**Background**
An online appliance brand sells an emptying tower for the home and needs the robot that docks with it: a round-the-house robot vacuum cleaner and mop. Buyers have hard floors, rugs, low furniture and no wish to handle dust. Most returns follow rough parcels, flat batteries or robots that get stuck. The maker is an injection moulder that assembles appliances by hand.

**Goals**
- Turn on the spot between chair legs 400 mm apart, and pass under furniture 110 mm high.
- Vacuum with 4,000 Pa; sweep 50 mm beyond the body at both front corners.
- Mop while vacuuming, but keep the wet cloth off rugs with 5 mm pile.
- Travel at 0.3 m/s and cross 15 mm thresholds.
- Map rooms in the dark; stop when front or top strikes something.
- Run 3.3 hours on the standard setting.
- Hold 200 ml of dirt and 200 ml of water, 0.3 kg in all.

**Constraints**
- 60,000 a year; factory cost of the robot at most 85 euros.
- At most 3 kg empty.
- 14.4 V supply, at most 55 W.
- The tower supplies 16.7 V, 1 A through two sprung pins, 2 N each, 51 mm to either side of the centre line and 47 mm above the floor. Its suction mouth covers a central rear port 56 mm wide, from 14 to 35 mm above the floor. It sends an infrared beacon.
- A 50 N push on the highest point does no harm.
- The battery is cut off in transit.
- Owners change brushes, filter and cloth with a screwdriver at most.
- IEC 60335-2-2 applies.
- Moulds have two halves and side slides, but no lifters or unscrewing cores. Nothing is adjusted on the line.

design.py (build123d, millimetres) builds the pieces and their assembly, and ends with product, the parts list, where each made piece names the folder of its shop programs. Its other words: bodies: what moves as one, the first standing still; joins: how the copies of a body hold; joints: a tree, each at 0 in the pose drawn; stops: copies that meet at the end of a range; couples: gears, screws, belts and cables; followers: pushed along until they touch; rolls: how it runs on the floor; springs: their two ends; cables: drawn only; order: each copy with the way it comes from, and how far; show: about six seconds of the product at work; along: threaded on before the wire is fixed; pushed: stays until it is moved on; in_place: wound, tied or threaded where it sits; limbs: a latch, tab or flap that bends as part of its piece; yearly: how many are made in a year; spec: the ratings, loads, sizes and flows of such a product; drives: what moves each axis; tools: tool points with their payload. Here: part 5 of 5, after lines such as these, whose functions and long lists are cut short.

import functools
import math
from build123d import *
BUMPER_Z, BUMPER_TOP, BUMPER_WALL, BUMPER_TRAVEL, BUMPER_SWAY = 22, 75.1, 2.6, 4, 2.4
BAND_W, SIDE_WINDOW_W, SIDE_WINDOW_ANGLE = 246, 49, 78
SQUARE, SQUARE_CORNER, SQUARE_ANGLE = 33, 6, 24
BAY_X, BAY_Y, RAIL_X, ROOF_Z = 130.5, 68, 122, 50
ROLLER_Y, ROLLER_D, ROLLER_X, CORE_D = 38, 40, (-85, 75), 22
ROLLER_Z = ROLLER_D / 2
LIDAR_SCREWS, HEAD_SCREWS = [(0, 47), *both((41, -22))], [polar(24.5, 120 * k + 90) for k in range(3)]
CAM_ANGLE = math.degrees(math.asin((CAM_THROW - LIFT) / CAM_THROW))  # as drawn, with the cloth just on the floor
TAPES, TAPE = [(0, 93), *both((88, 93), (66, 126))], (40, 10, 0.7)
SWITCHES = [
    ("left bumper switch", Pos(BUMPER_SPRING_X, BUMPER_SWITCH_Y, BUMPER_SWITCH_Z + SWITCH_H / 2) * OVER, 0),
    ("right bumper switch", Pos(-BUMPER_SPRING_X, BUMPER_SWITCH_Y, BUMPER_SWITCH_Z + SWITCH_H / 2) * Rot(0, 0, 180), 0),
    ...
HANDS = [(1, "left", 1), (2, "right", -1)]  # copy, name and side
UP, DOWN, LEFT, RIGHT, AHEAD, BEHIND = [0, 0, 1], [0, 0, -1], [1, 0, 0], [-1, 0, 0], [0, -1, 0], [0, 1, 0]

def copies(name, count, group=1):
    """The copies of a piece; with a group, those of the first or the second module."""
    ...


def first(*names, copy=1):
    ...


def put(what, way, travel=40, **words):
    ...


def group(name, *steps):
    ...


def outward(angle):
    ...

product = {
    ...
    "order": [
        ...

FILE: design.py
        group("inlet duct", first("Inlet duct"), put(first("Inlet floor"), DOWN, 10), put(first("Outlet seal"), BEHIND, 10)),
        group("lidar head", first("Lidar turntable"), put(first("Lidar bearing inner ring", "Lidar bearing outer ring"), DOWN, 15)),
        group("turret", first("Turret drum"), put(first("Turret top"), UP, 10), put(first("Turret cap"), UP, 10)),
        group("lidar", first("Lidar base"), put(first("Lidar motor", "Lidar motor rotor"), DOWN, 15), put(copies("Lidar motor screw", 2), UP, 10), put(first("Lidar pulley"), UP, 10), put(first("Lidar coil", "Index sensor"), UP, 15), put(["@lidar head"], UP, 15),
              put(first("Lidar head"), UP, 10), put(copies("Lidar head screw", 3), UP, 20), {"put": first("Lidar belt"), "in_place": "wound"},
              put(first("Switch", "Switch plunger", copy=len(SWITCHES)), UP, 15), put(first("Switch screw", copy=len(SWITCHES)), UP, 15)),
        group("band", first("Front band"), *[put([f"Front lens-{n}"], outward(180 + side * SQUARE_ANGLE), 10) for n, _, side in HANDS]),
        group("bumper", first("Bumper"), put(["@band"], AHEAD, 20), *[put([f"Side window-{n}"], outward(side * SIDE_WINDOW_ANGLE), 10) for n, _, side in HANDS]),
        group("flap", first("Emptying flap"), put(first("Flap gasket"), AHEAD, 10)),
        group("filter", first("HEPA filter"), put(first("Filter seal"), UP, 10)),
        group("bin lid", first("Bin lid"), put(first("Bin gasket"), DOWN, 10)),
        group("lift drive", first("Lift motor", "Lift motor shaft"), put(first("Mop cam"), RIGHT, 15), put(first("Cam magnet"), RIGHT, 10)),
        group("mop", first("Mop carrier"), put(first("Mop plate"), UP, 10), put(copies("Mop washer", 2), UP, 10), put(copies("Guide post", 2), UP, 10), put(copies("Mop plate screw", 2) + copies("Hook tape", len(TAPES)), DOWN, 15)),
        group("tank cover", first("Tank cover"), put(first("Tube seal"), RIGHT, 10)),
        group("rear unit", first("Bin and tank"), put(copies("Charging contact", 2) + copies("Beacon receiver", 2), BEHIND, 25), put(first("Pad block"), AHEAD, 10), {"put": first("Inlet flap"), "path": [[0, 6, 0], [0, 0, 45]]}, put(first("Water pump"), UP, 50), put(copies("Pump screw", 2), UP), put(first("Lift end switch"), UP), put(["@lift drive"], UP),
              put(first("Shaker motor", "Shaker motor shaft"), UP, 50), put(first("Shaker eccentric"), DOWN, 20),
              put(["@mop"], DOWN, 50), put(first("Mop yoke"), UP, 25), put(copies("Yoke screw", 2), UP, 25), put(["@flap"], UP, 50), put(first("Flap spring") + copies("Mop spring", 2), UP, 30), put(["@tank cover"], UP, 15), put(first("Tank plug", "Tank vent"), UP, 10),
              put(first("Bay cover"), UP, 30), put(copies("Bay screw", 5), UP, 15), put(first("Tab spring"), UP, 10), put(first("Release tab"), UP, 20), put(first("Tab pin"), LEFT, 50),
              put(["@filter"], UP, 50), put(["@bin lid"], UP, 15), put(first("Mop cloth"), DOWN, 10)),
        {"put": first("Chassis")},
        put(["@caster"], DOWN),
        put(first("Caster clip"), RIGHT, 10),
        put(first("Throat seal"), BEHIND, 10),
        put(first("Main switch", "Main switch knob"), UP, 60),
        put(copies("Main switch screw", 2), UP, 60),
        put(first("Bumper strip"), UP, 60),
        put(copies("Bumper washer", 2), UP, 60),
        put(copies("Bumper screw", 2), UP, 60),
        put(copies("Drop sensor", 4) + first("Carpet sensor", "Speaker", "Unit socket"), UP, 60),
        put(copies("Drop sensor screw", 4) + copies("Socket screw", 2), UP, 60),
        put([f"@{hand} wheel arm" for _, hand, _ in HANDS], UP, 70),
        put(first("Left wheel housing", "Right wheel housing"), UP),
        put(copies("Housing screw", 6), UP),
        put(copies("Wheel spring", 2) + copies("Bumper spring", 2) + copies("Wall sensor", 2), UP, 50),
        *[put(first("Switch", "Switch plunger", copy=k + 1), UP, 45) for k in range(len(SWITCHES) - 1)],
        put(copies("Switch screw", len(SWITCHES) - 1) + copies("Wall sensor screw", 2), UP, 50),
        put([f"@{hand} side drive" for _, hand, _ in HANDS], UP, 60),
        put(copies("Side drive screw", 6), UP, 50),
        put(copies("Fan mount", 3), UP),
        put(first("Fan", "Fan impeller"), UP, 60),
        put(copies("Fan mount", 3, 2), UP, 45),
        put(copies("Fan washer", 3), UP, 45),
        put(copies("Fan screw", 3) + first("Fan seal"), UP, 45),
        put(["@inlet duct"], UP, 30),
        put(first("Outlet duct", "Main board", "Line laser"), UP),
        put(copies("Duct screw", 4) + copies("Board screw", 5) + copies("Laser screw", 2), UP),
        put(["@lidar"], UP),
        put(copies("Lidar screw", len(LIDAR_SCREWS)), UP),
        put(["@turret"], UP, 30),
        put(first("Turret spring"), UP, 30),
        put(first("Float spring"), DOWN, 25),
        put(["@brush frame"], DOWN, 50),
        put(copies("Battery pad", 2), DOWN, 45),
        put(first("Battery"), DOWN, 45),
        put(first("Bottom cover"), DOWN, 10),
        put(copies("Cover screw", 6), DOWN, 15),
        put(["@rear unit"], BEHIND, 110),
        put(first("Upper shell"), UP, 60),  # every lead is plugged into the main board before this, and none is fast to the shell
        put(copies("Shell screw", 8), DOWN, 70),
        put(["@bumper"], UP, 60),
        put(copies("Strip screw", 6), DOWN, 20),
        put(first("Key board"), UP, 30),
        put(first("Lid plate"), UP, 30),
        {"put": ["@roller"], "path": [[-3.8, 0, 0], [0, 0, -45]]},
        put(["@guard"], DOWN, 20),
        put([f"@{hand} side brush" for _, hand, _ in HANDS], DOWN, 15),
        put(copies("Side brush screw", 2), DOWN, 15),
    ],
    "show": [
        {"move": {"roll": 250, "left side brush": 1080, "right side brush": 1080, "roller": 2160, "lidar": 1440, "fan": 3600, "shaker": 2880}, "seconds": 2.5, "steady": True},
        {"move": {"bumper": BUMPER_TRAVEL}, "seconds": 0.3},
        {"move": {"roll": 150, "bumper": 0, "mop cam": 90 - CAM_ANGLE, "left side brush": 1440, "right side brush": 1440, "roller": 2880, "lidar": 2160, "fan": 5040}, "seconds": 1.4},
        {"move": {"roll": 0, "mop cam": 0, "left side brush": 2160, "right side brush": 2160, "roller": 4320, "lidar": 3240, "fan": 7200, "shaker": 4320}, "seconds": 1.8},
    ],
    "spec": {"size": [None, 350, 96], "grams": 2500, "volts": 14.4, "watts": 55, "run_hours": 3.3,
             "flows": [{"of": "air", "bar": 0.04, "in": [0, ROLLER_Y + 19, ROLLER_Z + 9], "out": [100, 52, ROOF_Z + 8], "open": {"inlet flap": 70}, "bore": 7}]},
}
